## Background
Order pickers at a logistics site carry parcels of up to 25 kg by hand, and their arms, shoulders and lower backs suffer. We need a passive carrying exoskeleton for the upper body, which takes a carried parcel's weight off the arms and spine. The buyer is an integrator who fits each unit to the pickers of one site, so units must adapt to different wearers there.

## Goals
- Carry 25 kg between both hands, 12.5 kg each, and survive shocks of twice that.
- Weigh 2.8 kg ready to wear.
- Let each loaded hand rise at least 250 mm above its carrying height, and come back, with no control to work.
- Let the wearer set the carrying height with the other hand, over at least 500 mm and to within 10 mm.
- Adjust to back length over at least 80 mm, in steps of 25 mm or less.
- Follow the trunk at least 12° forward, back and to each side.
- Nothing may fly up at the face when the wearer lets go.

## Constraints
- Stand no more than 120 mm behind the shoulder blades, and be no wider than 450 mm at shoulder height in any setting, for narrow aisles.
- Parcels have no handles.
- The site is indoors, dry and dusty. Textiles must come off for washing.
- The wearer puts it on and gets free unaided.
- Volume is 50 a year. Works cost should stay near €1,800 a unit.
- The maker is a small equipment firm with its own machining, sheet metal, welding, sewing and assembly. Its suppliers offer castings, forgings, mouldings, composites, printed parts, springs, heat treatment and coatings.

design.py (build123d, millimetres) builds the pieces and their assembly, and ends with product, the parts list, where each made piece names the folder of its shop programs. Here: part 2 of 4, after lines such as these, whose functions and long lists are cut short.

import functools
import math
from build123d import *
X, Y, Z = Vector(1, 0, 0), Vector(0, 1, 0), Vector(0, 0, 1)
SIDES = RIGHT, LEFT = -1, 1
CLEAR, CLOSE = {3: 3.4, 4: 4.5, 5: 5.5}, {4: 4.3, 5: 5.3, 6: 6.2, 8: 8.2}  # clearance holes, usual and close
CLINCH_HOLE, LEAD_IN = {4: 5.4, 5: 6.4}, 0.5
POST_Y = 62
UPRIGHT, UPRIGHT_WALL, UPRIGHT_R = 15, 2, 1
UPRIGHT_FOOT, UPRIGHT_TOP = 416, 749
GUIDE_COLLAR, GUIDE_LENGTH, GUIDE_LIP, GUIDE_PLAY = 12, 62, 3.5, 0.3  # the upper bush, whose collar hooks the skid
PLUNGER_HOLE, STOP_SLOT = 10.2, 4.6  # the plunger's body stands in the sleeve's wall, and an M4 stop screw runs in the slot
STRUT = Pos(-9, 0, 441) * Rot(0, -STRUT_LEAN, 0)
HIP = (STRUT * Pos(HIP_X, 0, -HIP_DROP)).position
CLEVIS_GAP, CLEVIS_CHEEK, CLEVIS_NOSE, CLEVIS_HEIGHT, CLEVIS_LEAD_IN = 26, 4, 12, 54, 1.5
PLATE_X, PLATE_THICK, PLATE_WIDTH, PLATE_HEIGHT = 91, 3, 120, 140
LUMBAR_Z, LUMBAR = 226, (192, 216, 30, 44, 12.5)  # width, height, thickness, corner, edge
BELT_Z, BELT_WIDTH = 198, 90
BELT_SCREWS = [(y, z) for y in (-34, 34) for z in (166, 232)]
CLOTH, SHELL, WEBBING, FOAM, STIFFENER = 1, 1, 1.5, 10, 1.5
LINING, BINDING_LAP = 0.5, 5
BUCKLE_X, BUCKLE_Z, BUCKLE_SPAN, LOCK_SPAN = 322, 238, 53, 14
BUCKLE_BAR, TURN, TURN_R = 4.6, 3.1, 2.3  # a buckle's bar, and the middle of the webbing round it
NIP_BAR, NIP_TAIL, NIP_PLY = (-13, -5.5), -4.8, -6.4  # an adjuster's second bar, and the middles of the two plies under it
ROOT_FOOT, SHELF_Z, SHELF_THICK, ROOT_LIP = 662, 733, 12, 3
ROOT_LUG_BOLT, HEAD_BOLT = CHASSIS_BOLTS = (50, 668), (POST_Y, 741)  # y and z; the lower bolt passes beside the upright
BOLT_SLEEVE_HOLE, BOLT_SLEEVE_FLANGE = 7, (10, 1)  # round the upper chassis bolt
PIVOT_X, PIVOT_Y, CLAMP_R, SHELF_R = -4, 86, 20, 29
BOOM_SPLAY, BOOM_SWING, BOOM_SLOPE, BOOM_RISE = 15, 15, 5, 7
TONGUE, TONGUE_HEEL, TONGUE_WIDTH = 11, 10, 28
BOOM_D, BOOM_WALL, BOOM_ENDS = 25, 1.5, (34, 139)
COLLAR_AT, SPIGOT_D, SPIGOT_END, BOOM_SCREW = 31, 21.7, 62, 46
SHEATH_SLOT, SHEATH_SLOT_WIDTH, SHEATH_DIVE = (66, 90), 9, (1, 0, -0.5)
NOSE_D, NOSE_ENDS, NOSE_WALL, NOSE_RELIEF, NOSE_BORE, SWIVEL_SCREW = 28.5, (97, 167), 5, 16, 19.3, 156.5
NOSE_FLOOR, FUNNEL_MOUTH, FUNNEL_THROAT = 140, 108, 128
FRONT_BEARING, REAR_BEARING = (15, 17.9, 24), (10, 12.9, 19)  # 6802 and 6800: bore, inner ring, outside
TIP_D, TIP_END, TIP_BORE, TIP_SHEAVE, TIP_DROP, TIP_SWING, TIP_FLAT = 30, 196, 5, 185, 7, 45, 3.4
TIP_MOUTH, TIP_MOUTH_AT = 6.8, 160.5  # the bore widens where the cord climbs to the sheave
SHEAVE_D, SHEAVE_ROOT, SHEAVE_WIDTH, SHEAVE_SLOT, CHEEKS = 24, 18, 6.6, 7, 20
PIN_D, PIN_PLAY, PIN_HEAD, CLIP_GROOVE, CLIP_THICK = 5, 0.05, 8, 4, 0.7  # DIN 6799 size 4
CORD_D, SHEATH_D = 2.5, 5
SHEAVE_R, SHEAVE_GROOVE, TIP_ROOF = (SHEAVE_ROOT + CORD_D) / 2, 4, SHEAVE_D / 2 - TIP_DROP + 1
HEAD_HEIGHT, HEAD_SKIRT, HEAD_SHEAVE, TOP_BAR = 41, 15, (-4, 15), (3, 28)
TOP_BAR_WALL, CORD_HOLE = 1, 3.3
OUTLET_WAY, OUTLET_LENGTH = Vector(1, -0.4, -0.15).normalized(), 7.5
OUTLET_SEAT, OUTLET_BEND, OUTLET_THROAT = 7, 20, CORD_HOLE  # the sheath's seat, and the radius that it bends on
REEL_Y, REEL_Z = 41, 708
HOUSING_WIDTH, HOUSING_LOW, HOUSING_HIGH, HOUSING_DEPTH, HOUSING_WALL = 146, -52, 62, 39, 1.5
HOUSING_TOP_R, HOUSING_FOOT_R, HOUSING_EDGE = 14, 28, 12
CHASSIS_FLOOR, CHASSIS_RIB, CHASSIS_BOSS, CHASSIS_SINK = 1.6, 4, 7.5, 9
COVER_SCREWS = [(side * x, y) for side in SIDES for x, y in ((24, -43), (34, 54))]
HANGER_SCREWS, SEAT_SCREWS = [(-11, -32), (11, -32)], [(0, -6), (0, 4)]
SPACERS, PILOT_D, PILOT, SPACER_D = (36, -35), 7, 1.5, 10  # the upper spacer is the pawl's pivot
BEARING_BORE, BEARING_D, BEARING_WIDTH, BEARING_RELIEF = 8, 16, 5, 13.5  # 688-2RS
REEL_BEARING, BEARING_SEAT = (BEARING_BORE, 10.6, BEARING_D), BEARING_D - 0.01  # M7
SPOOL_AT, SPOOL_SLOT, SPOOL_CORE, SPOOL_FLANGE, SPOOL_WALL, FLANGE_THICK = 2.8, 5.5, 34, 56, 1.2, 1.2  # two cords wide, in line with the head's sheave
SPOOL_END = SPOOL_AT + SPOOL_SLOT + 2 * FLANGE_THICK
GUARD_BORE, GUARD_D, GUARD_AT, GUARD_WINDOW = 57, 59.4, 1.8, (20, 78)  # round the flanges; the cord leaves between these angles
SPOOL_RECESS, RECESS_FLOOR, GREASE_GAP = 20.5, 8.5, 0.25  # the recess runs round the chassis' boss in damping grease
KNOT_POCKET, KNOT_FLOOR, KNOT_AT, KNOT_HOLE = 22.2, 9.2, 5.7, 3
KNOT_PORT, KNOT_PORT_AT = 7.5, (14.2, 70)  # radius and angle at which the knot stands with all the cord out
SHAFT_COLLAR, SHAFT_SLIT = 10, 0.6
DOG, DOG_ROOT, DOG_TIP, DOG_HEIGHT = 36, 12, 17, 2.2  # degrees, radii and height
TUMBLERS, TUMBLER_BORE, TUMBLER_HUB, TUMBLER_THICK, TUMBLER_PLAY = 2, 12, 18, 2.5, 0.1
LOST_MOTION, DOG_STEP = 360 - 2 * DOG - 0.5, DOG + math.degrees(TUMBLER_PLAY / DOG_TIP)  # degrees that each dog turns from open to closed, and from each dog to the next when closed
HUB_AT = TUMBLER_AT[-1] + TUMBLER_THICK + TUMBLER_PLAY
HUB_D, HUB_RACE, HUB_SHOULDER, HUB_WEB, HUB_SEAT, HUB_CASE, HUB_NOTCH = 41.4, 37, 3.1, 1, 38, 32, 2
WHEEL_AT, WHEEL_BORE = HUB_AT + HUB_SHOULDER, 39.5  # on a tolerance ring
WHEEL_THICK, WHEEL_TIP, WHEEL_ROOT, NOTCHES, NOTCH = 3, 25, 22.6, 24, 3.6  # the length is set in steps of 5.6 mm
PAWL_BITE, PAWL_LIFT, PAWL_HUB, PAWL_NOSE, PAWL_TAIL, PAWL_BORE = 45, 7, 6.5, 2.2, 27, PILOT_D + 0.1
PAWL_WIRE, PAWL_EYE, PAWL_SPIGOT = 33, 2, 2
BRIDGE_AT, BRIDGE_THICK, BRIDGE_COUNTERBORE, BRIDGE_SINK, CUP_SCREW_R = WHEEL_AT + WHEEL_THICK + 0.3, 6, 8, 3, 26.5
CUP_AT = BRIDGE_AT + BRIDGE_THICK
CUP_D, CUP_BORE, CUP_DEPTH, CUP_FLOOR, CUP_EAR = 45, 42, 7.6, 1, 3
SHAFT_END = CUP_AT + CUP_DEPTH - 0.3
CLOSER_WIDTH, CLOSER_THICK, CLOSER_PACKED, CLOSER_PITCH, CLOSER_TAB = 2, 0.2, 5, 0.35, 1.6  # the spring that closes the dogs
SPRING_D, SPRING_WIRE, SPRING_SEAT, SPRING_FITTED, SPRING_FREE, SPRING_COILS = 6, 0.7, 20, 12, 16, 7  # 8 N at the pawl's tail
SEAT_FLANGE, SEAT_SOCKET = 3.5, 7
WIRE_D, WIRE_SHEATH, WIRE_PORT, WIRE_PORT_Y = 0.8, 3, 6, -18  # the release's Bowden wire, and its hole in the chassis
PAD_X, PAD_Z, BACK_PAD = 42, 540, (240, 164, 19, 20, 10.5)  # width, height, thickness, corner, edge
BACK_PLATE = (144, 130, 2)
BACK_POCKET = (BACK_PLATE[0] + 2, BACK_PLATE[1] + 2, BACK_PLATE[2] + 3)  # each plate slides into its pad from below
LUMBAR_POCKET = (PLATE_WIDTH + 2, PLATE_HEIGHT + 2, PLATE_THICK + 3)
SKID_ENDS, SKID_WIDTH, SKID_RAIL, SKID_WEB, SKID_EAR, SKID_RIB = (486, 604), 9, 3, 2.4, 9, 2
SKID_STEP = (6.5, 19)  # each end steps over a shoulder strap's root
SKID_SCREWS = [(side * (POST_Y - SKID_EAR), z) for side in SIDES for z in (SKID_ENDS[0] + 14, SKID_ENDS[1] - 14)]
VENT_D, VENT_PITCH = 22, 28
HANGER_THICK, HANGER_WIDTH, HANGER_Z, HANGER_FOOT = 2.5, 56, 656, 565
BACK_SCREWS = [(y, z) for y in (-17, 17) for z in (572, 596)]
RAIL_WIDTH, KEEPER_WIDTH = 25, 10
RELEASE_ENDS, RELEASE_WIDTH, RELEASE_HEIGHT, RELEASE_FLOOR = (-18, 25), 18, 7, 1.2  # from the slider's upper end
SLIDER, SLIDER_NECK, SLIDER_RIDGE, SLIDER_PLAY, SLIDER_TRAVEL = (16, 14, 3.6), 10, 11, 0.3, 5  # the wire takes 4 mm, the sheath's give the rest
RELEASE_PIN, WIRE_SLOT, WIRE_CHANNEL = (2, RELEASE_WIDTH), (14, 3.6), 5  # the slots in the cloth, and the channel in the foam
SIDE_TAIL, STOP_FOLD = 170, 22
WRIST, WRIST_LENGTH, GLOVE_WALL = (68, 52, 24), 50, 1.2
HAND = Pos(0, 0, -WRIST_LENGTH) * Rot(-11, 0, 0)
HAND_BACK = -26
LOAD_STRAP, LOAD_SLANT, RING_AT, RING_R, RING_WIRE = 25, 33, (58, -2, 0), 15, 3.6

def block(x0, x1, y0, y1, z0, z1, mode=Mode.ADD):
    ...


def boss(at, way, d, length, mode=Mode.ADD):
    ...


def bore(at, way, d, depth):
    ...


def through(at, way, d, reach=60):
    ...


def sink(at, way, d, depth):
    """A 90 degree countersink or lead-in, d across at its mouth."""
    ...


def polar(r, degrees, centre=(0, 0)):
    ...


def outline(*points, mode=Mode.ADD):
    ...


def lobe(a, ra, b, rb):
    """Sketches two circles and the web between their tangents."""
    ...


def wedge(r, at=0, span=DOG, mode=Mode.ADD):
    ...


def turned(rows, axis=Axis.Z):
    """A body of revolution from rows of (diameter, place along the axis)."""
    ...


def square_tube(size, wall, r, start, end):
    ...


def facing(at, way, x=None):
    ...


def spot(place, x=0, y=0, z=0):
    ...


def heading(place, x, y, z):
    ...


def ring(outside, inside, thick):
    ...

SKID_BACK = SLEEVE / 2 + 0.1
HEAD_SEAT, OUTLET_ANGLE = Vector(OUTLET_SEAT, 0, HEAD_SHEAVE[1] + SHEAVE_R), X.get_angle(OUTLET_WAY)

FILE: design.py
OUTLET_REACH = OUTLET_BEND * math.tan(math.radians(OUTLET_ANGLE / 2))
HEAD_OUTLET = facing(HEAD_SEAT + (X + OUTLET_WAY) * OUTLET_REACH, OUTLET_WAY)  # where the bend ends


@functools.cache
def make_right_head():
    """The origin is the middle of the upright's top. The sheath's seat is in line with the sheave, so the cord touches only the sheave and the sheath's liner."""
    half, cheek, (x, z) = UPRIGHT / 2, CHEEKS / 2, HEAD_SHEAVE
    plug, spigot = half - UPRIGHT_WALL - 0.25, half - TOP_BAR_WALL - 0.15
    with BuildPart() as head:
        with BuildSketch(Plane.XZ) as side:
            outline((-half, -HEAD_SKIRT), (half + ROOT_LIP, -HEAD_SKIRT), (half + ROOT_LIP, HEAD_HEIGHT), (-half, HEAD_HEIGHT))
            fillet(side.vertices().group_by(Axis.Y)[-1], 3)
            with Locations((x, z)):
                Circle(9)
        extrude(amount=cheek, both=True)
        boss(spot(HEAD_OUTLET, z=-2 * OUTLET_REACH), OUTLET_WAY, 9, OUTLET_LENGTH + 2 * OUTLET_REACH)
        block(-half, half, -half - 0.25, half + 0.25, -HEAD_SKIRT, 0, Mode.SUBTRACT)
        block(-plug, plug, -plug, plug, -HEAD_SKIRT - 8, 0)
        block(TOP_BAR[0] - spigot, TOP_BAR[0] + spigot, cheek, cheek + 12, TOP_BAR[1] - spigot, TOP_BAR[1] + spigot)
        with BuildSketch(Plane.XZ):
            SlotCenterPoint((x - 10, z), (x, z), SHEAVE_D + 1.2)
        extrude(amount=SHEAVE_SLOT / 2 + 0.1, both=True, mode=Mode.SUBTRACT)
        through((x, 0, z), Y, PIN_D + 0.25)
        through((0, 0, HEAD_BOLT[1] - UPRIGHT_TOP), X, BOLT_SLEEVE_HOLE + 0.3)
        bore(HEAD_SEAT, -X, OUTLET_THROAT, OUTLET_SEAT - x)
        pivot = X.cross(OUTLET_WAY).normalized()
        with BuildSketch(Plane(HEAD_SEAT, pivot, X)):
            Circle(SHEATH_D / 2 + 0.15)
        revolve(axis=Axis(HEAD_SEAT + pivot.cross(X) * OUTLET_BEND, pivot), revolution_arc=OUTLET_ANGLE, mode=Mode.SUBTRACT)
        with BuildSketch(Plane(HEAD_OUTLET.position, pivot, OUTLET_WAY)):
            Circle(SHEATH_D / 2 + 0.15)
        extrude(amount=OUTLET_LENGTH, mode=Mode.SUBTRACT)
        sink(spot(HEAD_OUTLET, z=OUTLET_LENGTH), -OUTLET_WAY, SHEATH_D + 2, 1)
    return head.part


BOLT_SLEEVE_D, BOLT_SLEEVE_LENGTH = BOLT_SLEEVE_HOLE - 0.06, UPRIGHT + ROOT_LIP
BOLT_SLEEVE = [(CLOSE[4], -BOLT_SLEEVE_LENGTH), (BOLT_SLEEVE_D - 0.6, -BOLT_SLEEVE_LENGTH), (BOLT_SLEEVE_D, 0.3 - BOLT_SLEEVE_LENGTH), (BOLT_SLEEVE_D, 0),
               (BOLT_SLEEVE_FLANGE[0], 0), BOLT_SLEEVE_FLANGE, (CLOSE[4], BOLT_SLEEVE_FLANGE[1])]


def make_bolt_sleeve():
    """Pins head and upright, and takes the nut's whole force to the chassis, past the nylon."""
    return turned(BOLT_SLEEVE)


def make_top_bar():
    return square_tube(UPRIGHT, TOP_BAR_WALL, UPRIGHT_R, CHEEKS / 2 - POST_Y, POST_Y - CHEEKS / 2)


BOOM_AXIS = Pos(0, 0, BOOM_RISE) * Rot(0, BOOM_SLOPE, 0)
SHELF = BOOM_AXIS.inverse()


KNUCKLE_BLANK, SPIGOT_BORE = 34, 12
KNUCKLE = [(0, -TONGUE_HEEL - 2), (KNUCKLE_BLANK, -TONGUE_HEEL - 2), (KNUCKLE_BLANK, COLLAR_AT - 6.5), (BOOM_D, COLLAR_AT - 2), (BOOM_D, BOOM_ENDS[0]),
           (SPIGOT_D, BOOM_ENDS[0]), (SPIGOT_D, SPIGOT_END - 1), (SPIGOT_D - 2, SPIGOT_END), (0, SPIGOT_END)]


def make_knuckle():
    """x is the boom's axis; the tongue lies on the shelf."""
    with BuildPart() as knuckle:
        with BuildSketch(Plane(SHELF)):
            lobe((0, 0), TONGUE_HEEL, (CLAMP_R - 1, 0), TONGUE_WIDTH / 2)
            outline((CLAMP_R - 1, -TONGUE_WIDTH / 2), (COLLAR_AT, -TONGUE_WIDTH / 2), (COLLAR_AT, TONGUE_WIDTH / 2), (CLAMP_R - 1, TONGUE_WIDTH / 2))
        extrude(amount=TONGUE)
        with Locations(SHELF):
            block(COLLAR_AT, 80, -30, 30, -30, 30)
        add(turned(KNUCKLE, Axis.X), mode=Mode.INTERSECT)
        through(SHELF.position, heading(SHELF, 0, 0, 1), CLOSE[8])
        with BuildSketch(Plane(SHELF)):
            with BuildLine():
                arc = CenterArc((0, 0), CLAMP_R, -BOOM_SWING, 2 * BOOM_SWING)
            SlotArc(arc, CLOSE[5])
        extrude(amount=TONGUE, mode=Mode.SUBTRACT)
        bore((SPIGOT_END, 0, 0), -X, SPIGOT_BORE, SPIGOT_END - BOOM_ENDS[0])
        through((BOOM_SCREW, 0, 0), Y, 4)
    return knuckle.part


def make_boom():
    with BuildPart() as boom:
        boss((BOOM_ENDS[0], 0, 0), X, BOOM_D, BOOM_ENDS[1] - BOOM_ENDS[0])
        bore((0, 0, 0), X, BOOM_D - 2 * BOOM_WALL, BOOM_ENDS[1])
        with BuildSketch():
            with Locations((sum(SHEATH_SLOT) / 2, 0)):
                SlotOverall(SHEATH_SLOT[1] - SHEATH_SLOT[0], SHEATH_SLOT_WIDTH)
        extrude(amount=BOOM_D, mode=Mode.SUBTRACT)
        through((BOOM_SCREW, 0, 0), Y, CLOSE[4])
    return boom.part


SHEATH_ENTRY = (sum(SHEATH_SLOT) / 2, 0, BOOM_D / 2 - 1)


def make_sheath_bush():
    """Lines the boom's slot; the sheath slides through it as the boom is swung."""
    length, (x, _, _) = SHEATH_SLOT[1] - SHEATH_SLOT[0], SHEATH_ENTRY
    with BuildPart() as bush:
        with BuildSketch(Plane.XY.offset(BOOM_D / 2 - 5)):
            with Locations((x, 0)):
                SlotOverall(length + 3, SHEATH_SLOT_WIDTH + 3)
        extrude(amount=6)
        boss((0, 0, 0), X, BOOM_D + 1.6, BOOM_ENDS[1], Mode.INTERSECT)
        bore((0, 0, 0), X, BOOM_D, BOOM_ENDS[1])
        with BuildSketch(Plane.XY.offset(BOOM_D / 2 - 5)):
            with Locations((x, 0)):
                SlotOverall(length - 0.4, SHEATH_SLOT_WIDTH - 0.4)
        extrude(amount=5)
        through(SHEATH_ENTRY, SHEATH_DIVE, SHEATH_D + 0.8)
    return bush.part


def make_sheath_funnel():
    """Leads the sheath from the boom's floor into the nose's seat, and holds its last 15 mm there."""
    outside, throat, end = BOOM_D - 2 * BOOM_WALL - 0.4, SHEATH_D + 0.4, BOOM_ENDS[1]
    return turned([(outside - 1.4, FUNNEL_MOUTH), (outside, FUNNEL_MOUTH), (outside, FUNNEL_MOUTH + 2), (throat + 2.6, FUNNEL_THROAT + 1), (throat + 2.6, end - 2), (outside, end - 2),
                   (outside, end), (BOOM_D - 0.4, end), (BOOM_D - 0.4, NOSE_FLOOR), (throat, NOSE_FLOOR), (throat, FUNNEL_THROAT)], Axis.X)


REAR_AT, FRONT_AT = NOSE_FLOOR + NOSE_WALL + 0.5, NOSE_ENDS[1] - BEARING_WIDTH
REAR_SEAT, FRONT_SEAT = REAR_BEARING[2] - 0.01, FRONT_BEARING[2] - 0.01  # M7
NOSE_SOCKET, NOSE_SEAT = BOOM_D + 0.2, (SHEATH_D + 0.8, 3.5)
NOSE_OUTSIDE = [(NOSE_D - 0.6, NOSE_ENDS[0]), (NOSE_D, NOSE_ENDS[0] + 0.3), (NOSE_D, NOSE_ENDS[1] - 1), (NOSE_D - 2, NOSE_ENDS[1])]
NOSE_FRONT = [(FRONT_SEAT + 0.8, NOSE_ENDS[1]), (FRONT_SEAT, NOSE_ENDS[1] - 0.4), (FRONT_SEAT, FRONT_AT), (NOSE_BORE, FRONT_AT),
              (NOSE_BORE, REAR_AT + BEARING_WIDTH + 0.6), (REAR_SEAT, REAR_AT + BEARING_WIDTH), (REAR_SEAT, REAR_AT)]
NOSE_REAR = [(NOSE_SOCKET + 1, NOSE_ENDS[0]), (NOSE_SOCKET, NOSE_ENDS[0] + 0.5), (NOSE_SOCKET, NOSE_FLOOR)]


def make_nose():
    """The sheath ends in the wall between the boom's socket and the seats of the tip's two bearings."""
    wall = NOSE_FLOOR
    with BuildPart() as nose:
        add(turned([*NOSE_OUTSIDE, *NOSE_FRONT, (NOSE_RELIEF, REAR_AT), (NOSE_RELIEF, wall + NOSE_WALL), (0, wall + NOSE_WALL), (0, wall), *NOSE_REAR[::-1]], Axis.X))
        bore((wall, 0, 0), X, *NOSE_SEAT)
        bore((wall, 0, 0), X, CORD_HOLE, NOSE_WALL)
        bore((SWIVEL_SCREW, 0, 0), -Z, 4, NOSE_D)
    return nose.part


TIP_START, TIP_STEP, TIP_SLOT = REAR_AT + 0.3, REAR_AT + BEARING_WIDTH + 0.6, TIP_SHEAVE - SHEAVE_D / 2
TIP_NECK, TIP_SPIGOT, TIP_SHOULDER, TIP_BACK = REAR_BEARING[0] - 0.03, FRONT_BEARING[0] - 0.03, FRONT_BEARING[1] - 0.5, NOSE_ENDS[1] + 0.5
TIP = [(0, TIP_START), (TIP_NECK - 0.8, TIP_START), (TIP_NECK, TIP_START + 0.4), (TIP_NECK, TIP_STEP), (TIP_SPIGOT - 1.4, TIP_STEP), (TIP_SPIGOT, TIP_STEP + 0.7), (TIP_SPIGOT, NOSE_ENDS[1]),
       (TIP_SHOULDER, NOSE_ENDS[1]), (TIP_SHOULDER, TIP_BACK), (TIP_D - 2, TIP_BACK), (TIP_D, TIP_BACK + 1), (TIP_D, TIP_END - 6), (TIP_D - 10, TIP_END), (0, TIP_END)]


def make_tip():
    with BuildPart() as tip:
        add(turned(TIP, Axis.X))
        bore((TIP_START, 0, 0), X, TIP_BORE, TIP_SHEAVE - TIP_START)
        bore((TIP_MOUTH_AT, 0, 0), X, TIP_MOUTH, TIP_END - TIP_MOUTH_AT)
        for side in SIDES:
            block(TIP_SLOT + 2, TIP_END, side * CHEEKS / 2, side * TIP_D, -TIP_D, TIP_D, Mode.SUBTRACT)
        with BuildSketch(Plane.XY.offset(TIP_ROOF)):
            SlotCenterPoint((TIP_END, 0), (TIP_SLOT, 0), SHEAVE_SLOT)
        extrude(amount=-TIP_D, mode=Mode.SUBTRACT)
        block(SWIVEL_SCREW - STOP_SLOT / 2, SWIVEL_SCREW + STOP_SLOT / 2, -TIP_D, TIP_D, -TIP_D, -TIP_FLAT, Mode.SUBTRACT)  # the stop screw runs here
        through((TIP_SHEAVE, 0, -TIP_DROP), Y, PIN_D)
    return tip.part


def make_sheave():
    with BuildPart() as sheave:
        Cylinder(SHEAVE_D / 2, SHEAVE_WIDTH)
        with BuildSketch(Plane.XZ):
            SlotCenterPoint((SHEAVE_D / 2 + 2, 0), ((SHEAVE_ROOT + SHEAVE_GROOVE) / 2, 0), SHEAVE_GROOVE)
        revolve(axis=Axis.Z, mode=Mode.SUBTRACT)
        Hole(PIN_D / 2)
    return sheave.part


PIN_GROOVE, PIN_SHANK = (CHEEKS + 0.3, CHEEKS + CLIP_THICK + 0.4), PIN_D - PIN_PLAY
PIN = [(0, -1.5), (PIN_HEAD, -1.5), (PIN_HEAD, 0), (PIN_SHANK, 0), (PIN_SHANK, CHEEKS + 2), (PIN_SHANK - 0.8, CHEEKS + 2.4), (0, CHEEKS + 2.4)]


def make_sheave_pin():
    with BuildPart() as pin:
        add(turned(PIN))
        with BuildSketch(Plane.XY.offset(PIN_GROOVE[0])):
            Circle(PIN_D)
            Circle(CLIP_GROOVE / 2, mode=Mode.SUBTRACT)
        extrude(amount=PIN_GROOVE[1] - PIN_GROOVE[0], mode=Mode.SUBTRACT)
    return pin.part


# Reel housing: x points to the wearer's right, y up, z rearward

NOTCH_X, NOTCH_Y = POST_Y - CHEEKS / 2 - 2, UPRIGHT_TOP - REEL_Z
WIRE_X, WIRE_DEPTH, PAWL_DEPTH = REEL_Y - PAWL_WIRE, WHEEL_AT - WIRE_D, WHEEL_AT + WHEEL_THICK / 2


def make_chassis():
    width, low, high = HOUSING_WIDTH - 2 * HOUSING_WALL - 0.6, HOUSING_LOW + HOUSING_WALL + 0.3, HOUSING_HIGH - HOUSING_WALL - 0.3
    bolts = [(side * y, z - REEL_Z) for side in SIDES for y, z in CHASSIS_BOLTS]
    reels = [(side * REEL_Y, 0) for side in SIDES]
    spacers = [(x, y) for x, _ in reels for y in SPACERS]
    port = polar(*KNOT_PORT_AT, (REEL_Y, 0))
    with BuildPart() as chassis:
        with BuildSketch() as plan:
            with Locations((0, (low + high) / 2)):
                RectangleRounded(width, high - low, HOUSING_EDGE - HOUSING_WALL)
            with Locations(*[(side * (NOTCH_X + 20), NOTCH_Y + 20) for side in SIDES]):
                RectangleRounded(40, 40, 3.2, mode=Mode.SUBTRACT)
        extrude(amount=CHASSIS_RIB)
        block(-width, width, -26.5, 28, CHASSIS_FLOOR, CHASSIS_RIB, Mode.SUBTRACT)
        for x, y in reels:
            bore((x, y, CHASSIS_FLOOR), Z, GUARD_D + 0.5, CHASSIS_RIB)
        block(-width, width, NOTCH_Y + 3.2, high, CHASSIS_FLOOR, CHASSIS_RIB, Mode.SUBTRACT)
        with BuildSketch():
            with Locations(*reels):
                Circle(SPOOL_RECESS / 2 - GREASE_GAP)
            with Locations(*spacers):
                Circle(SPACER_D / 2)
            with Locations(*COVER_SCREWS):
                Circle(4.5)
            for (a, b), size in ((HANGER_SCREWS, 10), (SEAT_SCREWS, 8)):
                SlotCenterPoint((Vector(a) + Vector(b)) / 2, a, size)
        extrude(amount=CHASSIS_BOSS)
        for x, y in reels:  # seats for 688 bearings
            bore((x, y, CHASSIS_BOSS), -Z, BEARING_SEAT, BEARING_WIDTH)
            bore((x, y, CHASSIS_BOSS), -Z, BEARING_RELIEF, BEARING_WIDTH + 1)
            sink((x, y, CHASSIS_BOSS), -Z, BEARING_D + 0.8, 0.4)
        for x, y in spacers:
            bore((x, y, CHASSIS_BOSS), -Z, PILOT_D, PILOT)
        for places, d in ((spacers + COVER_SCREWS, 4), (HANGER_SCREWS, 5), (SEAT_SCREWS, 3), (bolts, CLEAR[4])):
            for x, y in places:
                through((x, y, 0), Z, d)
        for x, y in bolts:
            sink((x, y, CHASSIS_RIB), -Z, CHASSIS_SINK, 2.5)
        for side in SIDES:
            through((side * port[0], port[1], 0), Z, KNOT_PORT)  # the cord is changed through it, with the reel in place
            through((side * WIRE_X, WIRE_PORT_Y, 0), Z, WIRE_PORT)
    return chassis.part


def housing_body(wall):
    with BuildPart() as body:
        with BuildSketch(Plane.YZ) as side:
            outline((HOUSING_LOW + wall, 0), (HOUSING_HIGH - wall, 0), (HOUSING_HIGH - wall, HOUSING_DEPTH - wall), (HOUSING_LOW + wall, HOUSING_DEPTH - wall))
            for height, r in ((HOUSING_LOW, HOUSING_FOOT_R), (HOUSING_HIGH, HOUSING_TOP_R)):
                fillet(side.vertices().sort_by_distance((height, HOUSING_DEPTH, 0))[0], r - wall)
        extrude(amount=HOUSING_WIDTH / 2 - wall, both=True)
        ends = body.faces().sort_by(Axis.X)
        fillet([e for e in ends[0].edges() + ends[-1].edges() if e.center().Z > 0.1], HOUSING_EDGE - wall)
    return body.part


def make_cover():
    with BuildPart() as cover:
        add(housing_body(0))
        add(housing_body(HOUSING_WALL), mode=Mode.SUBTRACT)
        for x, y in COVER_SCREWS:
            boss((x, y, CHASSIS_BOSS), Z, 11.5, HOUSING_DEPTH)
        add(housing_body(0), mode=Mode.INTERSECT)
        for x, y in COVER_SCREWS:
            bore((x, y, CHASSIS_BOSS + 2), Z, 8.4, HOUSING_DEPTH)
            through((x, y, 0), Z, CLEAR[4])
        for side in SIDES:
            block(side * NOTCH_X, side * HOUSING_WIDTH, NOTCH_Y + 4, HOUSING_HIGH, 0, 6, Mode.SUBTRACT)
            block(side * POST_Y - 4.5, side * POST_Y + 4.5, NOTCH_Y + 4, HOUSING_HIGH, 0, 10, Mode.SUBTRACT)
    return cover.part


JOURNAL, SHAFT_SEAT = BEARING_BORE - 0.03, BEARING_BORE + 0.04  # sliding journals: the shaft stands still under load; the spool is pressed on
SHOULDER_AT = BRIDGE_AT - 0.2  # end float
SHAFT_START, JOURNAL_END, SLIT_AT = CHASSIS_BOSS - BEARING_WIDTH, BRIDGE_AT + BEARING_WIDTH, CUP_AT + 0.2
SHAFT = [(0, SHAFT_START), (JOURNAL - 0.8, SHAFT_START), (JOURNAL, SHAFT_START + 0.4), (JOURNAL, CHASSIS_BOSS), (SHAFT_COLLAR, CHASSIS_BOSS), (SHAFT_COLLAR, RECESS_FLOOR),
         (SHAFT_SEAT, RECESS_FLOOR), (SHAFT_SEAT, SHOULDER_AT - 1), (JOURNAL, SHOULDER_AT - 0.5), (JOURNAL, JOURNAL_END),
         (BEARING_BORE - 0.2, JOURNAL_END + 0.5), (BEARING_BORE - 0.2, SHAFT_END - 0.4), (BEARING_BORE - 1, SHAFT_END), (0, SHAFT_END)]


def make_reel_shaft():
    """It carries only the spring's torque; the load's goes from the spool through the tumblers and the hub to the stop wheel."""
    with BuildPart() as shaft:
        add(turned(SHAFT))
        block(-SHAFT_COLLAR, SHAFT_COLLAR, -SHAFT_SLIT / 2, SHAFT_SLIT / 2, SLIT_AT, SHAFT_END, Mode.SUBTRACT)
    return shaft.part


SPOOL_HUB, SPOOL_POCKET = TUMBLER_BORE - 0.1, SPOOL_CORE - 2 * SPOOL_WALL
SPOOL_BACK = [(SHAFT_COLLAR, SHOULDER_AT), (SHAFT_COLLAR, SHOULDER_AT - 0.3), (SPOOL_HUB - 0.6, SHOULDER_AT - 0.3), (SPOOL_HUB, SHOULDER_AT - 0.6)]
RACE_DEPTH = DOG_HEIGHT + TUMBLER_PLAY
CASE_AT = HUB_AT + RACE_DEPTH + HUB_WEB


def dog_sketch():
    Circle(DOG_TIP)
    wedge(2 * DOG_TIP, mode=Mode.INTERSECT)
    Circle(DOG_ROOT, mode=Mode.SUBTRACT)


def make_spool():
    """The cord stacks two abreast in a slot, within 1.6 degrees of the sheave; with the hook right in, its top lies 1 mm inside the flanges.

    Its knot lies in the front pocket. The dog lies along x, and so does the slit for the closing spring.
    """
    front, rear = SPOOL_AT + FLANGE_THICK, SPOOL_END - FLANGE_THICK
    with BuildPart() as spool:
        add(turned([(0, SHOULDER_AT), *SPOOL_BACK, (SPOOL_HUB, SPOOL_END), (SPOOL_FLANGE, SPOOL_END), (SPOOL_FLANGE, rear), (SPOOL_CORE, rear),
                    (SPOOL_CORE, front), (SPOOL_FLANGE, front), (SPOOL_FLANGE, SPOOL_AT), (0, SPOOL_AT)]))
        through((0, 0, 0), Z, BEARING_BORE)
        bore((0, 0, 0), Z, SPOOL_RECESS, RECESS_FLOOR)
        with BuildSketch(Plane.XY.offset(SPOOL_AT)):
            Circle(SPOOL_POCKET / 2)
            Circle(KNOT_POCKET / 2, mode=Mode.SUBTRACT)
        extrude(amount=KNOT_FLOOR - SPOOL_AT, mode=Mode.SUBTRACT)
        with BuildSketch(Plane.XY.offset(SPOOL_END)):
            dog_sketch()
        extrude(amount=DOG_HEIGHT)
        block(-SPOOL_HUB, SPOOL_HUB, -SHAFT_SLIT / 2, SHAFT_SLIT / 2, CASE_AT, SHOULDER_AT, Mode.SUBTRACT)
        bore((-SPOOL_CORE / 2, 0, KNOT_AT), X, KNOT_HOLE, 2 * SPOOL_WALL)
    return spool.part


def make_tumbler():
    """The dog before it meets its arm, and its own dog meets the next arm: three such stages give 3 x 288 degrees, or 320 mm of cord."""
    with BuildPart() as tumbler:
        with BuildSketch() as plan:
            Circle(DOG_TIP)
            wedge(2 * DOG_TIP, mode=Mode.INTERSECT)
            Circle(TUMBLER_HUB / 2)
            fillet([v for v in plan.vertices() if 0 < v.X < DOG_ROOT and abs(v.Y) > 1], 1.5)
        extrude(amount=TUMBLER_THICK)
        with BuildSketch(Plane.XY.offset(TUMBLER_THICK)):
            dog_sketch()
        extrude(amount=DOG_HEIGHT)
        through((0, 0, 0), Z, TUMBLER_BORE)
    return tumbler.part


HUB_END, HUB_BORE, HUB_LEAD_IN = WHEEL_AT + WHEEL_THICK, TUMBLER_BORE, 0.3
HUB = [(HUB_SEAT - 2 * HUB_LEAD_IN, HUB_END), (HUB_SEAT, HUB_END - HUB_LEAD_IN), (HUB_SEAT, WHEEL_AT), (HUB_D, WHEEL_AT), (HUB_D, HUB_AT)]

def make_wheel_hub():
    """The last tumbler's dog meets its spoke, which lies along x. Behind lies the closing spring, with a notch for either hand.

    With the pawl out, that spring turns the hub back until all the dogs are closed.
    """
    with BuildPart() as hub:
        add(turned([(0, HUB_END), *HUB, (0, HUB_AT)]))
        with BuildSketch(Plane.XY.offset(HUB_AT)) as race:
            Circle(HUB_RACE / 2)
            wedge(HUB_D, mode=Mode.SUBTRACT)
            Circle(TUMBLER_HUB / 2, mode=Mode.SUBTRACT)
            fillet([v for v in race.vertices() if v.X > 0 and abs(v.Y) > 1], 1.5)
        extrude(amount=RACE_DEPTH, mode=Mode.SUBTRACT)
        with BuildSketch(Plane.XY.offset(CASE_AT)):
            Circle(HUB_CASE / 2)
            for side in SIDES:
                way = side * (TUMBLERS + 1) * DOG_STEP
                SlotCenterPoint(polar(HUB_CASE / 2, way), polar(HUB_CASE / 2 + CLOSER_TAB / 2, way), HUB_NOTCH)
        extrude(amount=HUB_END - CASE_AT, mode=Mode.SUBTRACT)
        through((0, 0, 0), Z, HUB_BORE)
    return hub.part


def make_stop_wheel():
    """The notches are square, so the pawl holds it both ways. It sits on its hub by a tolerance ring, which slips at 6.5 N m
    and so takes up the shock of a parcel that is dropped on to the stop.
    """
    with BuildPart() as wheel:
        with BuildSketch():
            Circle(WHEEL_TIP)
            Circle(WHEEL_BORE / 2, mode=Mode.SUBTRACT)
            with PolarLocations(WHEEL_TIP, NOTCHES):
                Rectangle(2 * (WHEEL_TIP - WHEEL_ROOT), NOTCH, mode=Mode.SUBTRACT)
        extrude(amount=WHEEL_THICK)
    return wheel.part


def make_pawl():
    """The origin is the pivot; x points outward. The pivot lies outside the line of the notch's push, so the load draws the nose in."""
    wheel, tail = (0, -SPACERS[0]), SPACERS[0] - SPRING_SEAT - SPRING_FITTED
    on_notch = lambda out, along: polar(along, PAWL_BITE + 90, polar(out, PAWL_BITE, wheel))
    tip, back, flank = WHEEL_ROOT + 0.1, WHEEL_TIP + 4, 0.2 - NOTCH / 2
    with BuildPart() as pawl:
        with BuildSketch():
            outline(on_notch(tip, flank), on_notch(back, flank), polar(PAWL_HUB, PAWL_BITE), polar(PAWL_HUB, PAWL_BITE + 180))
            with Locations(wheel):
                Circle(WHEEL_TIP + 0.4, mode=Mode.SUBTRACT)
            outline(*[on_notch(out, flank + along) for out, along in ((tip, 0), (back, 0), (back, PAWL_NOSE), (tip, PAWL_NOSE))])
            Circle(PAWL_HUB)
            with Locations((-PAWL_WIRE / 2, 0)):
                RectangleRounded(PAWL_WIRE + 2 * tail, 2 * tail, 1.5)
            with Locations((-PAWL_TAIL, -tail)):  # the spring's spigot
                Rectangle(3, 2 * PAWL_SPIGOT)
            with Locations((-PAWL_WIRE, 0)):  # for the wire's Z end
                Circle(PAWL_EYE / 2, mode=Mode.SUBTRACT)
            Circle(PAWL_BORE / 2, mode=Mode.SUBTRACT)
        extrude(amount=WHEEL_THICK)
    return pawl.part


PILOT_PIN, SPACER_BORE, SPACER_START, SPACER_END = PILOT_D - 0.05, CLOSE[4], CHASSIS_BOSS - PILOT + 0.1, BRIDGE_AT + PILOT
SPACER = [(SPACER_BORE, SPACER_START), (PILOT_PIN - 0.6, SPACER_START), (PILOT_PIN, SPACER_START + 0.3), (PILOT_PIN, CHASSIS_BOSS), (SPACER_D, CHASSIS_BOSS), (SPACER_D, WHEEL_AT - 0.1),
          (PILOT_PIN, WHEEL_AT - 0.1), (PILOT_PIN, SPACER_END - 0.3), (PILOT_PIN - 0.6, SPACER_END), (SPACER_BORE, SPACER_END)]


def make_spacer():
    return turned(SPACER)


def make_bridge():
    with BuildPart() as bridge:
        with BuildSketch():
            for y in SPACERS:
                lobe((0, 0), BEARING_D / 2 + 3, (0, y), 6)
        extrude(amount=BRIDGE_THICK)
        bore((0, 0, 0), Z, BEARING_SEAT, BEARING_WIDTH)  # seat for a 688 bearing
        sink((0, 0, 0), Z, BEARING_D + 0.8, 0.4)
        through((0, 0, 0), Z, BEARING_RELIEF)
        for y in SPACERS:
            through((0, y, 0), Z, CLEAR[4])
            bore((0, y, 0), Z, PILOT_D, PILOT)
            bore((0, y, BRIDGE_THICK), -Z, BRIDGE_COUNTERBORE, BRIDGE_SINK)
        for side in SIDES:
            through((0, side * CUP_SCREW_R, 0), Z, 3)
    return bridge.part


def make_spring_cup():
    with BuildPart() as cup:
        with BuildSketch():
            SlotCenterToCenter(2 * CUP_SCREW_R, 8, rotation=90)
        extrude(amount=CUP_EAR)
        boss((0, 0, 0), Z, CUP_D, CUP_DEPTH + CUP_FLOOR)
        chamfer(cup.edges().group_by(Axis.Z)[-1], 0.8)
        bore((0, 0, 0), Z, CUP_BORE, CUP_DEPTH)
        block(-CUP_D, CUP_D, -SHAFT_SLIT / 2, SHAFT_SLIT / 2, 0, CUP_DEPTH, Mode.SUBTRACT)
        for side in SIDES:
            through((0, side * CUP_SCREW_R, 0), Z, CLEAR[3])
    return cup.part


def make_spring_seat():
    """Seats both pawl springs and both wires' sheaths; each spring's post ends its pawl's lift. Two rings keep slack cord on the spools."""
    spring, top, (start, end) = REEL_Y - PAWL_TAIL, CHASSIS_BOSS + SEAT_FLANGE, GUARD_WINDOW
    post = SPRING_FITTED - PAWL_SPIGOT - (PAWL_TAIL + 1.5) * math.sin(math.radians(PAWL_LIFT))
    with BuildPart() as seat:
        block(-spring, spring, -10, SPRING_SEAT, CHASSIS_BOSS, top)
        block(-spring - 3.5, spring + 3.5, SPRING_SEAT - 10, SPRING_SEAT, CHASSIS_BOSS, PAWL_DEPTH + 3.5)
        for side in SIDES:
            boss((side * REEL_Y, 0, GUARD_AT), Z, GUARD_D, top - GUARD_AT)
            through((side * REEL_Y, 0, 0), Z, GUARD_BORE)
            with BuildSketch(Plane.XY.offset(SPOOL_AT + FLANGE_THICK)):
                outline(*[(side * x, y) for x, y in ((REEL_Y, 0), polar(GUARD_D, start, (REEL_Y, 0)), polar(GUARD_D, end, (REEL_Y, 0)))])
            extrude(amount=SPOOL_SLOT, mode=Mode.SUBTRACT)
            boss((side * spring, SPRING_SEAT, PAWL_DEPTH), Y, SPRING_D - 2 * SPRING_WIRE - 0.6, post)
            bore((side * WIRE_X, SPRING_SEAT - 10, WIRE_DEPTH), Y, WIRE_SHEATH + 0.3, SEAT_SOCKET)
            bore((side * WIRE_X, SPRING_SEAT - 10, WIRE_DEPTH), Y, 2 * WIRE_D, 10)
        for x, y in SEAT_SCREWS:
            through((x, y, 0), Z, CLEAR[3])
    return seat.part


def make_pawl_spring():
    return ring(SPRING_D, SPRING_D - 2 * SPRING_WIRE, SPRING_FITTED)


# Pads and straps

def cushion(size, inset=0):
    width, height, thick, corner, edge = size
    with BuildPart() as pad:
        with BuildSketch():
            RectangleRounded(width - 2 * inset, height - 2 * inset, corner - inset)
        extrude(amount=thick - inset)
        fillet(pad.edges().group_by(Axis.Z)[-1], edge - inset)
    return pad.part


def pad_cover(size, pocket):
    """It is sewn to its panel all round, but for the pocket's mouth."""
    half, depth, foot = pocket[0] / 2, pocket[2], -size[1] / 2
    with BuildPart() as cover:
        add(cushion(size))
        block(-half - LINING, half + LINING, foot, 0, 0, depth + LINING)
        add(cushion(size, LINING), mode=Mode.SUBTRACT)
        block(-half, half, foot, 0, 0, depth, Mode.SUBTRACT)
    return cover.part


def pad_foam(size, pocket):
    width, height, depth = pocket
    with BuildPart() as foam:
        add(cushion(size, LINING))
        with BuildSketch():
            with Locations((0, -height / 2)):
                RectangleRounded(width, 2 * height, 12)
        extrude(amount=depth, mode=Mode.SUBTRACT)
        with BuildSketch():
            with GridLocations(VENT_PITCH, VENT_PITCH, width // VENT_PITCH, height // VENT_PITCH):
                Circle(VENT_D / 2)
        extrude(amount=size[2], mode=Mode.SUBTRACT)
    return foam.part


def panel(width, height, corner, thick, holes, d=CLEAR[4], window=None):
    with BuildPart() as sheet:
        with BuildSketch():
            RectangleRounded(width, height, corner)
            with Locations(*holes):
                Circle(d / 2, mode=Mode.SUBTRACT)
            if window is not None:
                with Locations((0, window)):
                    RectangleRounded(*CLEVIS_WINDOW, 1, mode=Mode.SUBTRACT)
        extrude(amount=thick)
    return sheet.part


CLEVIS_WINDOW = (CLEVIS_GAP + 2 * CLEVIS_CHEEK + 2, CLEVIS_HEIGHT + 2)


def make_lumbar_foam():
    return pad_foam(LUMBAR, LUMBAR_POCKET)


def make_lumbar_cover():
    return pad_cover(LUMBAR, LUMBAR_POCKET)


def make_lumbar_panel():
    return panel(LUMBAR[0], LUMBAR[1], LUMBAR[3], CLOTH, [(y, z - LUMBAR_Z) for y, z in BELT_SCREWS], window=HIP.Z - LUMBAR_Z)


def make_back_foam():
    return pad_foam(BACK_PAD, BACK_POCKET)


def make_back_lining():
    return pad_cover(BACK_PAD, BACK_POCKET)


def make_back_panel():
    return panel(BACK_PAD[0], BACK_PAD[1], BACK_PAD[3], CLOTH, [(y, z - PAD_Z) for y, z in BACK_SCREWS + SKID_SCREWS])


def make_back_plate():
    with BuildPart() as plate:
        add(panel(*BACK_PLATE[:2], 12, BACK_PLATE[2], [(y, z - PAD_Z) for y, z in BACK_SCREWS + SKID_SCREWS], CLINCH_HOLE[4]))
        with BuildSketch():
            for side in SIDES:
                with Locations((side * 26, -18)):
                    RectangleRounded(40, 70, 12)
        extrude(amount=BACK_PLATE[2], mode=Mode.SUBTRACT)
    return plate.part


def make_skid():
    """The load tips the frame on to the back pad, and the rail passes that push to the sleeve; a pull goes to the guide bush's lips.

    The origin is the middle of its face on the pad; the ears point to +y.
    """
    rear, half, foot = SKID_BACK - PAD_X, (SKID_ENDS[1] - SKID_ENDS[0]) / 2, -SKID_RAIL
    with BuildPart() as skid:
        block(rear, rear + SKID_RAIL, -SKID_WIDTH / 2, SKID_WIDTH / 2, -half, half)
        chamfer(skid.edges().filter_by(Axis.X), 1.5)
        block(rear + SKID_RAIL, foot, -SKID_WEB / 2, SKID_WEB / 2, -half, half)
        block(foot, 0, -SKID_WIDTH / 2, SKID_WIDTH / 2, -half, half)
        for z in {z - sum(SKID_ENDS) / 2 for _, z in SKID_SCREWS}:
            block(foot, 0, 0, SKID_EAR + 6, z - 7, z + 7)
            for edge in (z - 7, z + 7 - SKID_RIB):
                with BuildSketch(Plane.XY.offset(edge)):
                    outline((foot, 0), (foot, SKID_EAR + 6), (rear + SKID_RAIL + GUIDE_LIP + 1, 0))
                extrude(amount=SKID_RIB)
            through((0, SKID_EAR, z), X, CLOSE[4])
        for side in SIDES:
            block(-SHELL, 0, -SKID_WIDTH / 2, SKID_STEP[0], side * (half - SKID_STEP[1]), side * half, Mode.SUBTRACT)
    return skid.part


WIRE_Z = RELEASE_FLOOR + SLIDER_PLAY + SLIDER[2] / 2
RELEASE_PIN_AT = SLIDER[0] + SLIDER_TRAVEL + RELEASE_PIN[0] / 2


def make_release_housing():
    """Sewn on the strap's rail by its flanges; x runs down the strap. The sheath comes up through the cloth under its hood."""
    (start, end), (_, width, thick) = RELEASE_ENDS, SLIDER
    with BuildPart() as housing:
        block(start, end, -RELEASE_WIDTH / 2, RELEASE_WIDTH / 2, 0, RELEASE_HEIGHT)
        fillet(housing.edges().filter_by(Axis.Y).group_by(Axis.Z)[-1].sort_by(Axis.X)[0], 5)
        with BuildSketch():
            with Locations(((start + end) / 2, 0)):
                RectangleRounded(end - start, RAIL_WIDTH, 3)
        extrude(amount=RELEASE_FLOOR)
        for slot, top in ((width, WIRE_Z + thick / 2 + SLIDER_PLAY), (SLIDER_NECK, RELEASE_HEIGHT)):
            block(0, end, -slot / 2 - SLIDER_PLAY, slot / 2 + SLIDER_PLAY, RELEASE_FLOOR, top, Mode.SUBTRACT)
        block(start + 1.5, -6, -WIRE_SLOT[1] / 2, WIRE_SLOT[1] / 2, 0, WIRE_Z + WIRE_SLOT[1] / 2, Mode.SUBTRACT)
        bore((-6, 0, WIRE_Z), X, WIRE_SHEATH + 0.3, 4)
        bore((-6, 0, WIRE_Z), X, 2 * WIRE_D, 6)
        through((RELEASE_PIN_AT, 0, WIRE_Z), Y, RELEASE_PIN[0] + 0.2)
    return housing.part


def make_release_slider():
    """The other hand's thumb pushes it down, with about 20 N, and the pawl's spring draws it back. The wire's ferrule is crimped in its recess."""
    length, width, thick = SLIDER
    with BuildPart() as slider:
        block(0, length, -width / 2, width / 2, WIRE_Z - thick / 2, WIRE_Z + thick / 2)
        chamfer(slider.edges().filter_by(Axis.Z), LEAD_IN)
        with BuildSketch(Plane.XZ) as side:
            outline((0, WIRE_Z), (length, WIRE_Z), (length, SLIDER_RIDGE), (length - 5, SLIDER_RIDGE), (length - 7, RELEASE_HEIGHT), (0, RELEASE_HEIGHT))
            fillet(side.vertices().group_by(Axis.Y)[-1], 1.5)
        extrude(amount=SLIDER_NECK / 2, both=True)
        through((0, 0, WIRE_Z), X, 1.5 * WIRE_D)
        block(length - 6, length, -1.5, 1.5, 0, WIRE_Z + 1.5, Mode.SUBTRACT)
    return slider.part


def make_rail_keeper():
    with BuildPart() as keeper:
        with BuildSketch():
            Rectangle(KEEPER_WIDTH, RAIL_WIDTH + 2 * WEBBING)
        extrude(amount=WEBBING)
    return keeper.part


def stations(path):
    """The lines across a strap at its ends and on both sides of each fold: (plane, half width, angle, radius).

    A row of a path is a corner, the strap's width and radius there, and the way that the fold's line runs,
    or the plane in which the strap lies after it.
    """
    points = [Vector(row[0]) for row in path]
    ways = [(b - a).normalized() for a, b in zip(points, points[1:])]
    normal = path[0][3].z_dir if isinstance(path[0][3], Plane) else ways[0].cross(Vector(path[0][3])).normalized()
    lines = [(Plane(points[0], ways[0], normal), path[0][1] / 2, 0, 0)]
    for corner, come, go, (_, width, radius, fold) in zip(points[1:], ways, ways[1:], path[1:]):
        fold = normal.cross(fold.z_dir) if isinstance(fold, Plane) else Vector(fold)
        fold = (fold - normal * fold.dot(normal)).normalized()
        fold *= math.copysign(1, come.cross(fold).dot(normal))
        next_normal = go.cross(fold).normalized()
        before, after = fold.cross(normal), fold.cross(next_normal)
        angle = math.atan2(after.dot(normal), after.dot(before))
        reach = radius * math.tan(abs(angle) / 2)
        lines.append((Plane(corner - come * (reach / come.dot(before)), before, normal), width / 2 / come.dot(before), angle, radius))
        lines.append((Plane(corner + go * (reach / go.dot(after)), after, next_normal), width / 2 / go.dot(after), 0, 0))
        normal = next_normal
    return lines + [(Plane(points[-1], ways[-1], normal), path[-1][1] / 2, 0, 0)]


def facet(path, index, along=0.5):
    """A place on one of a strap's flats: x runs along the strap, z stands out from it."""
    start, end = (line[0] for line in stations(path)[2 * index:2 * index + 2])
    return Plane(start.origin + (end.origin - start.origin) * along, end.origin - start.origin, start.z_dir).location


def other_side(path):
    """The same path on the wearer's left."""
    flip = lambda v: Vector(Vector(v).X, -Vector(v).Y, Vector(v).Z)
    return [(flip(at), width, r, Plane(flip(fold.origin), z_dir=flip(fold.z_dir)) if isinstance(fold, Plane) else -flip(fold)) for at, width, r, fold in path]


def across(place):
    """The same place on the wearer's left."""
    flip = lambda v: Vector(v.X, -v.Y, v.Z)
    return Plane(flip(place.position), flip(heading(place, 1, 0, 0)), flip(heading(place, 0, 0, 1))).location


def in_frame(place, width, rows):
    """Rows of (x, y, z, radius) in a buckle's own axes, with the folds square to the webbing."""
    return [(spot(place, x, y, z), width, r, heading(place, 0, 1, 0)) for x, y, z, r in rows]


ROUND_BAR = [(TURN, 0, -TURN, TURN_R), (TURN, 0, TURN, TURN_R)]
NIPPED = [(-6, 0, NIP_PLY, 6), *ROUND_BAR, (-2.6, 0, TURN, TURN_R), (-5.2, 0, NIP_TAIL, TURN_R)]  # under the low bar, round the high one, and back between the low bar and itself
THIN = (-WEBBING / 2, WEBBING / 2)


def stop_fold(end, width):
    """A tail's end, doubled back and stitched, so that it can't pass the adjuster; x runs along the tail."""
    return in_frame(end, width, [(0, 0, 0, TURN_R), (0, 0, 2 * TURN, TURN_R), (-6, 0, 2 * TURN, 6), (-14, 0, 1.6, 6), (-STOP_FOLD, 0, 1.6, 0)])


BELT_X = PLATE_X - CLOTH - STIFFENER
WING = [((302, -137, BELT_Z), 54, 0, -Z), ((252, -178, BELT_Z), 74, 110, Z), ((150, -176, BELT_Z), 92, 110, Z), ((BELT_X, -122, BELT_Z), BELT_WIDTH, 44, Z)]
BELT = WING + other_side(WING)[::-1]
STIFF_WING = [(at, width - inset, r, fold) for (at, width, r, fold), inset in zip(WING, (24, 26, 22, 4))]
WING_PAD = [(at, width - 4, r, fold) for at, width, r, fold in WING] + [((BELT_X, -LUMBAR[0] / 2 - 3, BELT_Z), BELT_WIDTH - 4, 0, Z)]
WING_END = facet(BELT, 0, 0) * Rot(0, 0, 180) * Pos(0, 0, SHELL + WEBBING / 2)
BUCKLE = facing((BUCKLE_X, -BUCKLE_SPAN / 2, BUCKLE_Z), X, Y)
BELT_RISE = [(spot(WING_END, -18, 2), 50, 0, Plane(WING_END)), (spot(WING_END, 14, 13), 50, 20, (0, 0, 1))]
RIGHT_WEBBING = BELT_RISE + [(spot(BUCKLE, -32, 0, NIP_PLY), 50, 30, Plane(BUCKLE))] + in_frame(BUCKLE, 50, NIPPED + [(-18, 0, NIP_TAIL, 12)]) + [
    (spot(BUCKLE, -52, 0, -2), 50, TURN_R, (0, 1, 1)), (spot(BUCKLE, -56, -4, 6), 50, TURN_R, (0, 1, 1)), ((352, -66, 98), 50, 0, Y)]
LEFT_WEBBING = other_side(BELT_RISE + [(spot(BUCKLE, -32, 0, -TURN), 50, 30, Plane(BUCKLE))] + in_frame(BUCKLE, 50, ROUND_BAR + [(-6, 0, TURN, 6), (-15, 0, -1.5, 6), (-26, 0, -1.5, 0)]))
BELT_SLIDER = facet(RIGHT_WEBBING, 1, 0.35)
RED_TAB = [(spot(WING_END, -10, 22, WEBBING), 20, 0, Plane(WING_END)), (spot(WING_END, -42, 54, WEBBING), 20, 60, (1, 0.8, 1)), ((246, -170, 292), 20, 0, Z)]

APRON_X = -UPRIGHT / 2 - WEBBING / 2
APRON_FOLD = heading(STRUT, 0, 0.2, 1)
APRON = [(spot(STRUT, 20, -50, -196), 72, 0, APRON_FOLD), (spot(STRUT, APRON_X, -27, -220), 110, 6, APRON_FOLD)]
APRON += other_side(APRON)[::-1]
APRON_TAIL = [(spot(STRUT, APRON_X - WEBBING, -20, -258), 20, 0, Y), (spot(STRUT, APRON_X - WEBBING, -20, -292), 20, 25, Y), ((50, -26, 108), 20, 0, Y)]

SHOULDER = [((PAD_X, -88, 586), 62, 0, Y), ((PAD_X, -88, 657), 66, 60, Y), ((130, -88, 713), 72, 78, (0, 1, 0.3)), ((208, -92, 670), 64, 58, (0.1, 1, 0.25)),
            ((232, -100, 542), 58, 80, (0, 1, -0.35)), ((208, -146, 482), 36, 0, Y)]
SHOULDER_PAD = [((PAD_X, -88, PAD_Z + BACK_PAD[1] / 2 + LINING), 62, 0, Y)] + [(at, width - inset, r, fold) for (at, width, r, fold), inset in zip(SHOULDER[1:], (1, 1, 6, 14, 12))]
RAIL_ENDS = facet(SHOULDER, 2, 0.2), facet(SHOULDER, 4, 0.3)
RAIL = [(RAIL_ENDS[0].position, RAIL_WIDTH, 0, Plane(RAIL_ENDS[0])), *[(at, RAIL_WIDTH, r, fold) for at, _, r, fold in SHOULDER[3:5]], (RAIL_ENDS[1].position, RAIL_WIDTH, 0, Y)]
RELEASE = facet(SHOULDER, 3, 0.66) * Pos(0, 0, SHELL + WEBBING)
WIRE_SLOTS = facet(SHOULDER, 1, 0.5), RELEASE * Pos(RELEASE_ENDS[0] + 4, 0, -SHELL - WEBBING)  # where the sheath enters and leaves the strap
CHANNEL_END = (3, 0.62)  # a flat of the pad, and how far along it
KEEPER = facet(SHOULDER, 3, 0.04) * Pos(0, 0, SHELL + WEBBING)
CHEST = facet(SHOULDER, 3, 0.25) * Pos(0, 0, SHELL + 1.5 * WEBBING) * Rot(0, 0, 90)
LOCK = facet(SHOULDER, 4, 0.95) * Pos(0, 0, SHELL + WEBBING / 2 + TURN)
LOWER_BAR = LOCK * Pos(LOCK_SPAN, 0, 0) * Rot(0, 0, 180)
LOOP_TAB = in_frame(Location(), 20, [(-32, 0, -TURN, 0), *ROUND_BAR, (-6, 0, TURN, 6), (-15, 0, -1.5, 6), (-32, 0, -1.5, 0)])
SIDE_X, SIDE_Z = PAD_X - WEBBING / 2, PAD_Z - BACK_PAD[1] / 2 - WEBBING
TAIL_HANG = spot(LOWER_BAR, -44, 0, 6)
TAIL_END = facing(TAIL_HANG - Z * (SIDE_TAIL - 30), X, -Z)
SIDE_WEBBING = [((SIDE_X, -88, 488), 20, 0, Y), ((SIDE_X, -88, SIDE_Z), 20, 1.5 * WEBBING, Y), ((76, -88, SIDE_Z), 20, 4, (1, -1, 0)), ((104, -116, 484), 20, 12, (-0.2, 0.2, 1)),
                ((140, -176, 474), 20, 20, (0.2, 0, 1)), (spot(LOWER_BAR, -34, 0, NIP_PLY), 20, 12, Plane(LOWER_BAR))] + in_frame(LOWER_BAR, 20, NIPPED + [(-18, 0, NIP_TAIL, 8)]) + [
    (TAIL_HANG, 20, 150, Plane(TAIL_END))] + stop_fold(TAIL_END, 20)
CHEST_PLUG = facing((237, -45, 538), -X, -Z)
CHEST_STRAP = [(spot(CHEST, -RAIL_WIDTH / 2), 20, 0, Plane(CHEST)), (spot(CHEST, 42), 20, 30, Z), ((238, 16, 598), 20, 6, Z), ((254, 16, 594), 20, 6, Z), ((250, -42, 586), 20, TURN_R, (0, 1, 1)),
               (spot(CHEST_PLUG, -42, 0, NIP_PLY), 20, TURN_R, Plane(CHEST_PLUG))] + in_frame(CHEST_PLUG, 20, NIPPED + [(-16, 0, NIP_TAIL, TURN_R), (-16, 0, 2 * TURN, TURN_R)]) + [
    (spot(CHEST_PLUG, 40, 0, 2 * TURN), 20, 12, (0, 1, 0.5)), ((262, 0, 470), 20, 30, (0, 1, 0.3)), ((272, 10, 395), 20, TURN_R, Y), ((278, 10, 397), 20, TURN_R, Y), ((284, 10, 412), 20, 0, Y)]
CHEST_SOCKET = across(CHEST * Pos(32, 0, TURN))

HANGER_X = -UPRIGHT / 2 + HANGER_THICK / 2
HANGER = [((HANGER_X, 0, REEL_Z - 24), HANGER_WIDTH, 0, Y), ((HANGER_X, 0, HANGER_Z), HANGER_WIDTH, 1.5 * HANGER_THICK, Y),
          ((PAD_X - HANGER_THICK / 2, 0, HANGER_Z), HANGER_WIDTH, 1.5 * HANGER_THICK, Y), ((PAD_X - HANGER_THICK / 2, 0, HANGER_FOOT), HANGER_WIDTH, 0, Y)]


def round_wrist(width, z, gap, corners, reach):
    """A band round the wrist, from the back of the hand."""
    x, y, r = WRIST[0] / 2 + gap, WRIST[1] / 2 + gap, WRIST[2] + gap
    return [((reach[0][0], reach[0][1] * y, z), width, 0, Z), *[((a * x, b * y, z), width, r, Z) for a, b in corners], ((reach[1][0], reach[1][1] * y, z), width, 0, Z)]


CUFF = round_wrist(46, -25, SHELL / 2, [(1, -1), (1, 1), (-1, 1), (-1, -1)], ((0.25, -1), (-0.25, -1)))
TAB_GAP = SHELL + WEBBING / 2
CUFF_TAB = [((WRIST[0] / 2 + TAB_GAP, 1, -26), 32, 0, Z), ((WRIST[0] / 2 + TAB_GAP, -WRIST[1] / 2 - TAB_GAP, -26), 32, WRIST[2] + TAB_GAP, Z),
            ((-WRIST[0] / 2 - TAB_GAP, -WRIST[1] / 2 - TAB_GAP, -26), 32, WRIST[2] + TAB_GAP, Z), ((-WRIST[0] / 2 - TAB_GAP, 1, -26), 32, 0, Z)]
RING = HAND * Pos(*RING_AT) * Rot(0, -LOAD_SLANT, 0) * Rot(-90, 0, 0)  # x along the load strap, z toward the palm
BACK_OF_HAND, PALM = HAND_BACK - RING_AT[1] - WEBBING / 2, 25
LOAD_LOOP = in_frame(RING, LOAD_STRAP, [(-60, 0, PALM, 0), (-114, 0, PALM - 8, 13), (-114, 0, BACK_OF_HAND, 13), (-20, 0, BACK_OF_HAND, 14), (-7, 0, -TURN, 3), *ROUND_BAR, (-7, 0, TURN, 3), (-20, 0, PALM + 1.6, 14), (-78, 0, PALM + 1.6, 0)])
GLOVE_TAIL = [((-6, WRIST[1] / 2 + TAB_GAP, -14), 20, 0, Plane.XZ), ((-6, WRIST[1] / 2 + TAB_GAP, -70), 20, 60, X), ((10, 36, -197), 20, 0, X)]
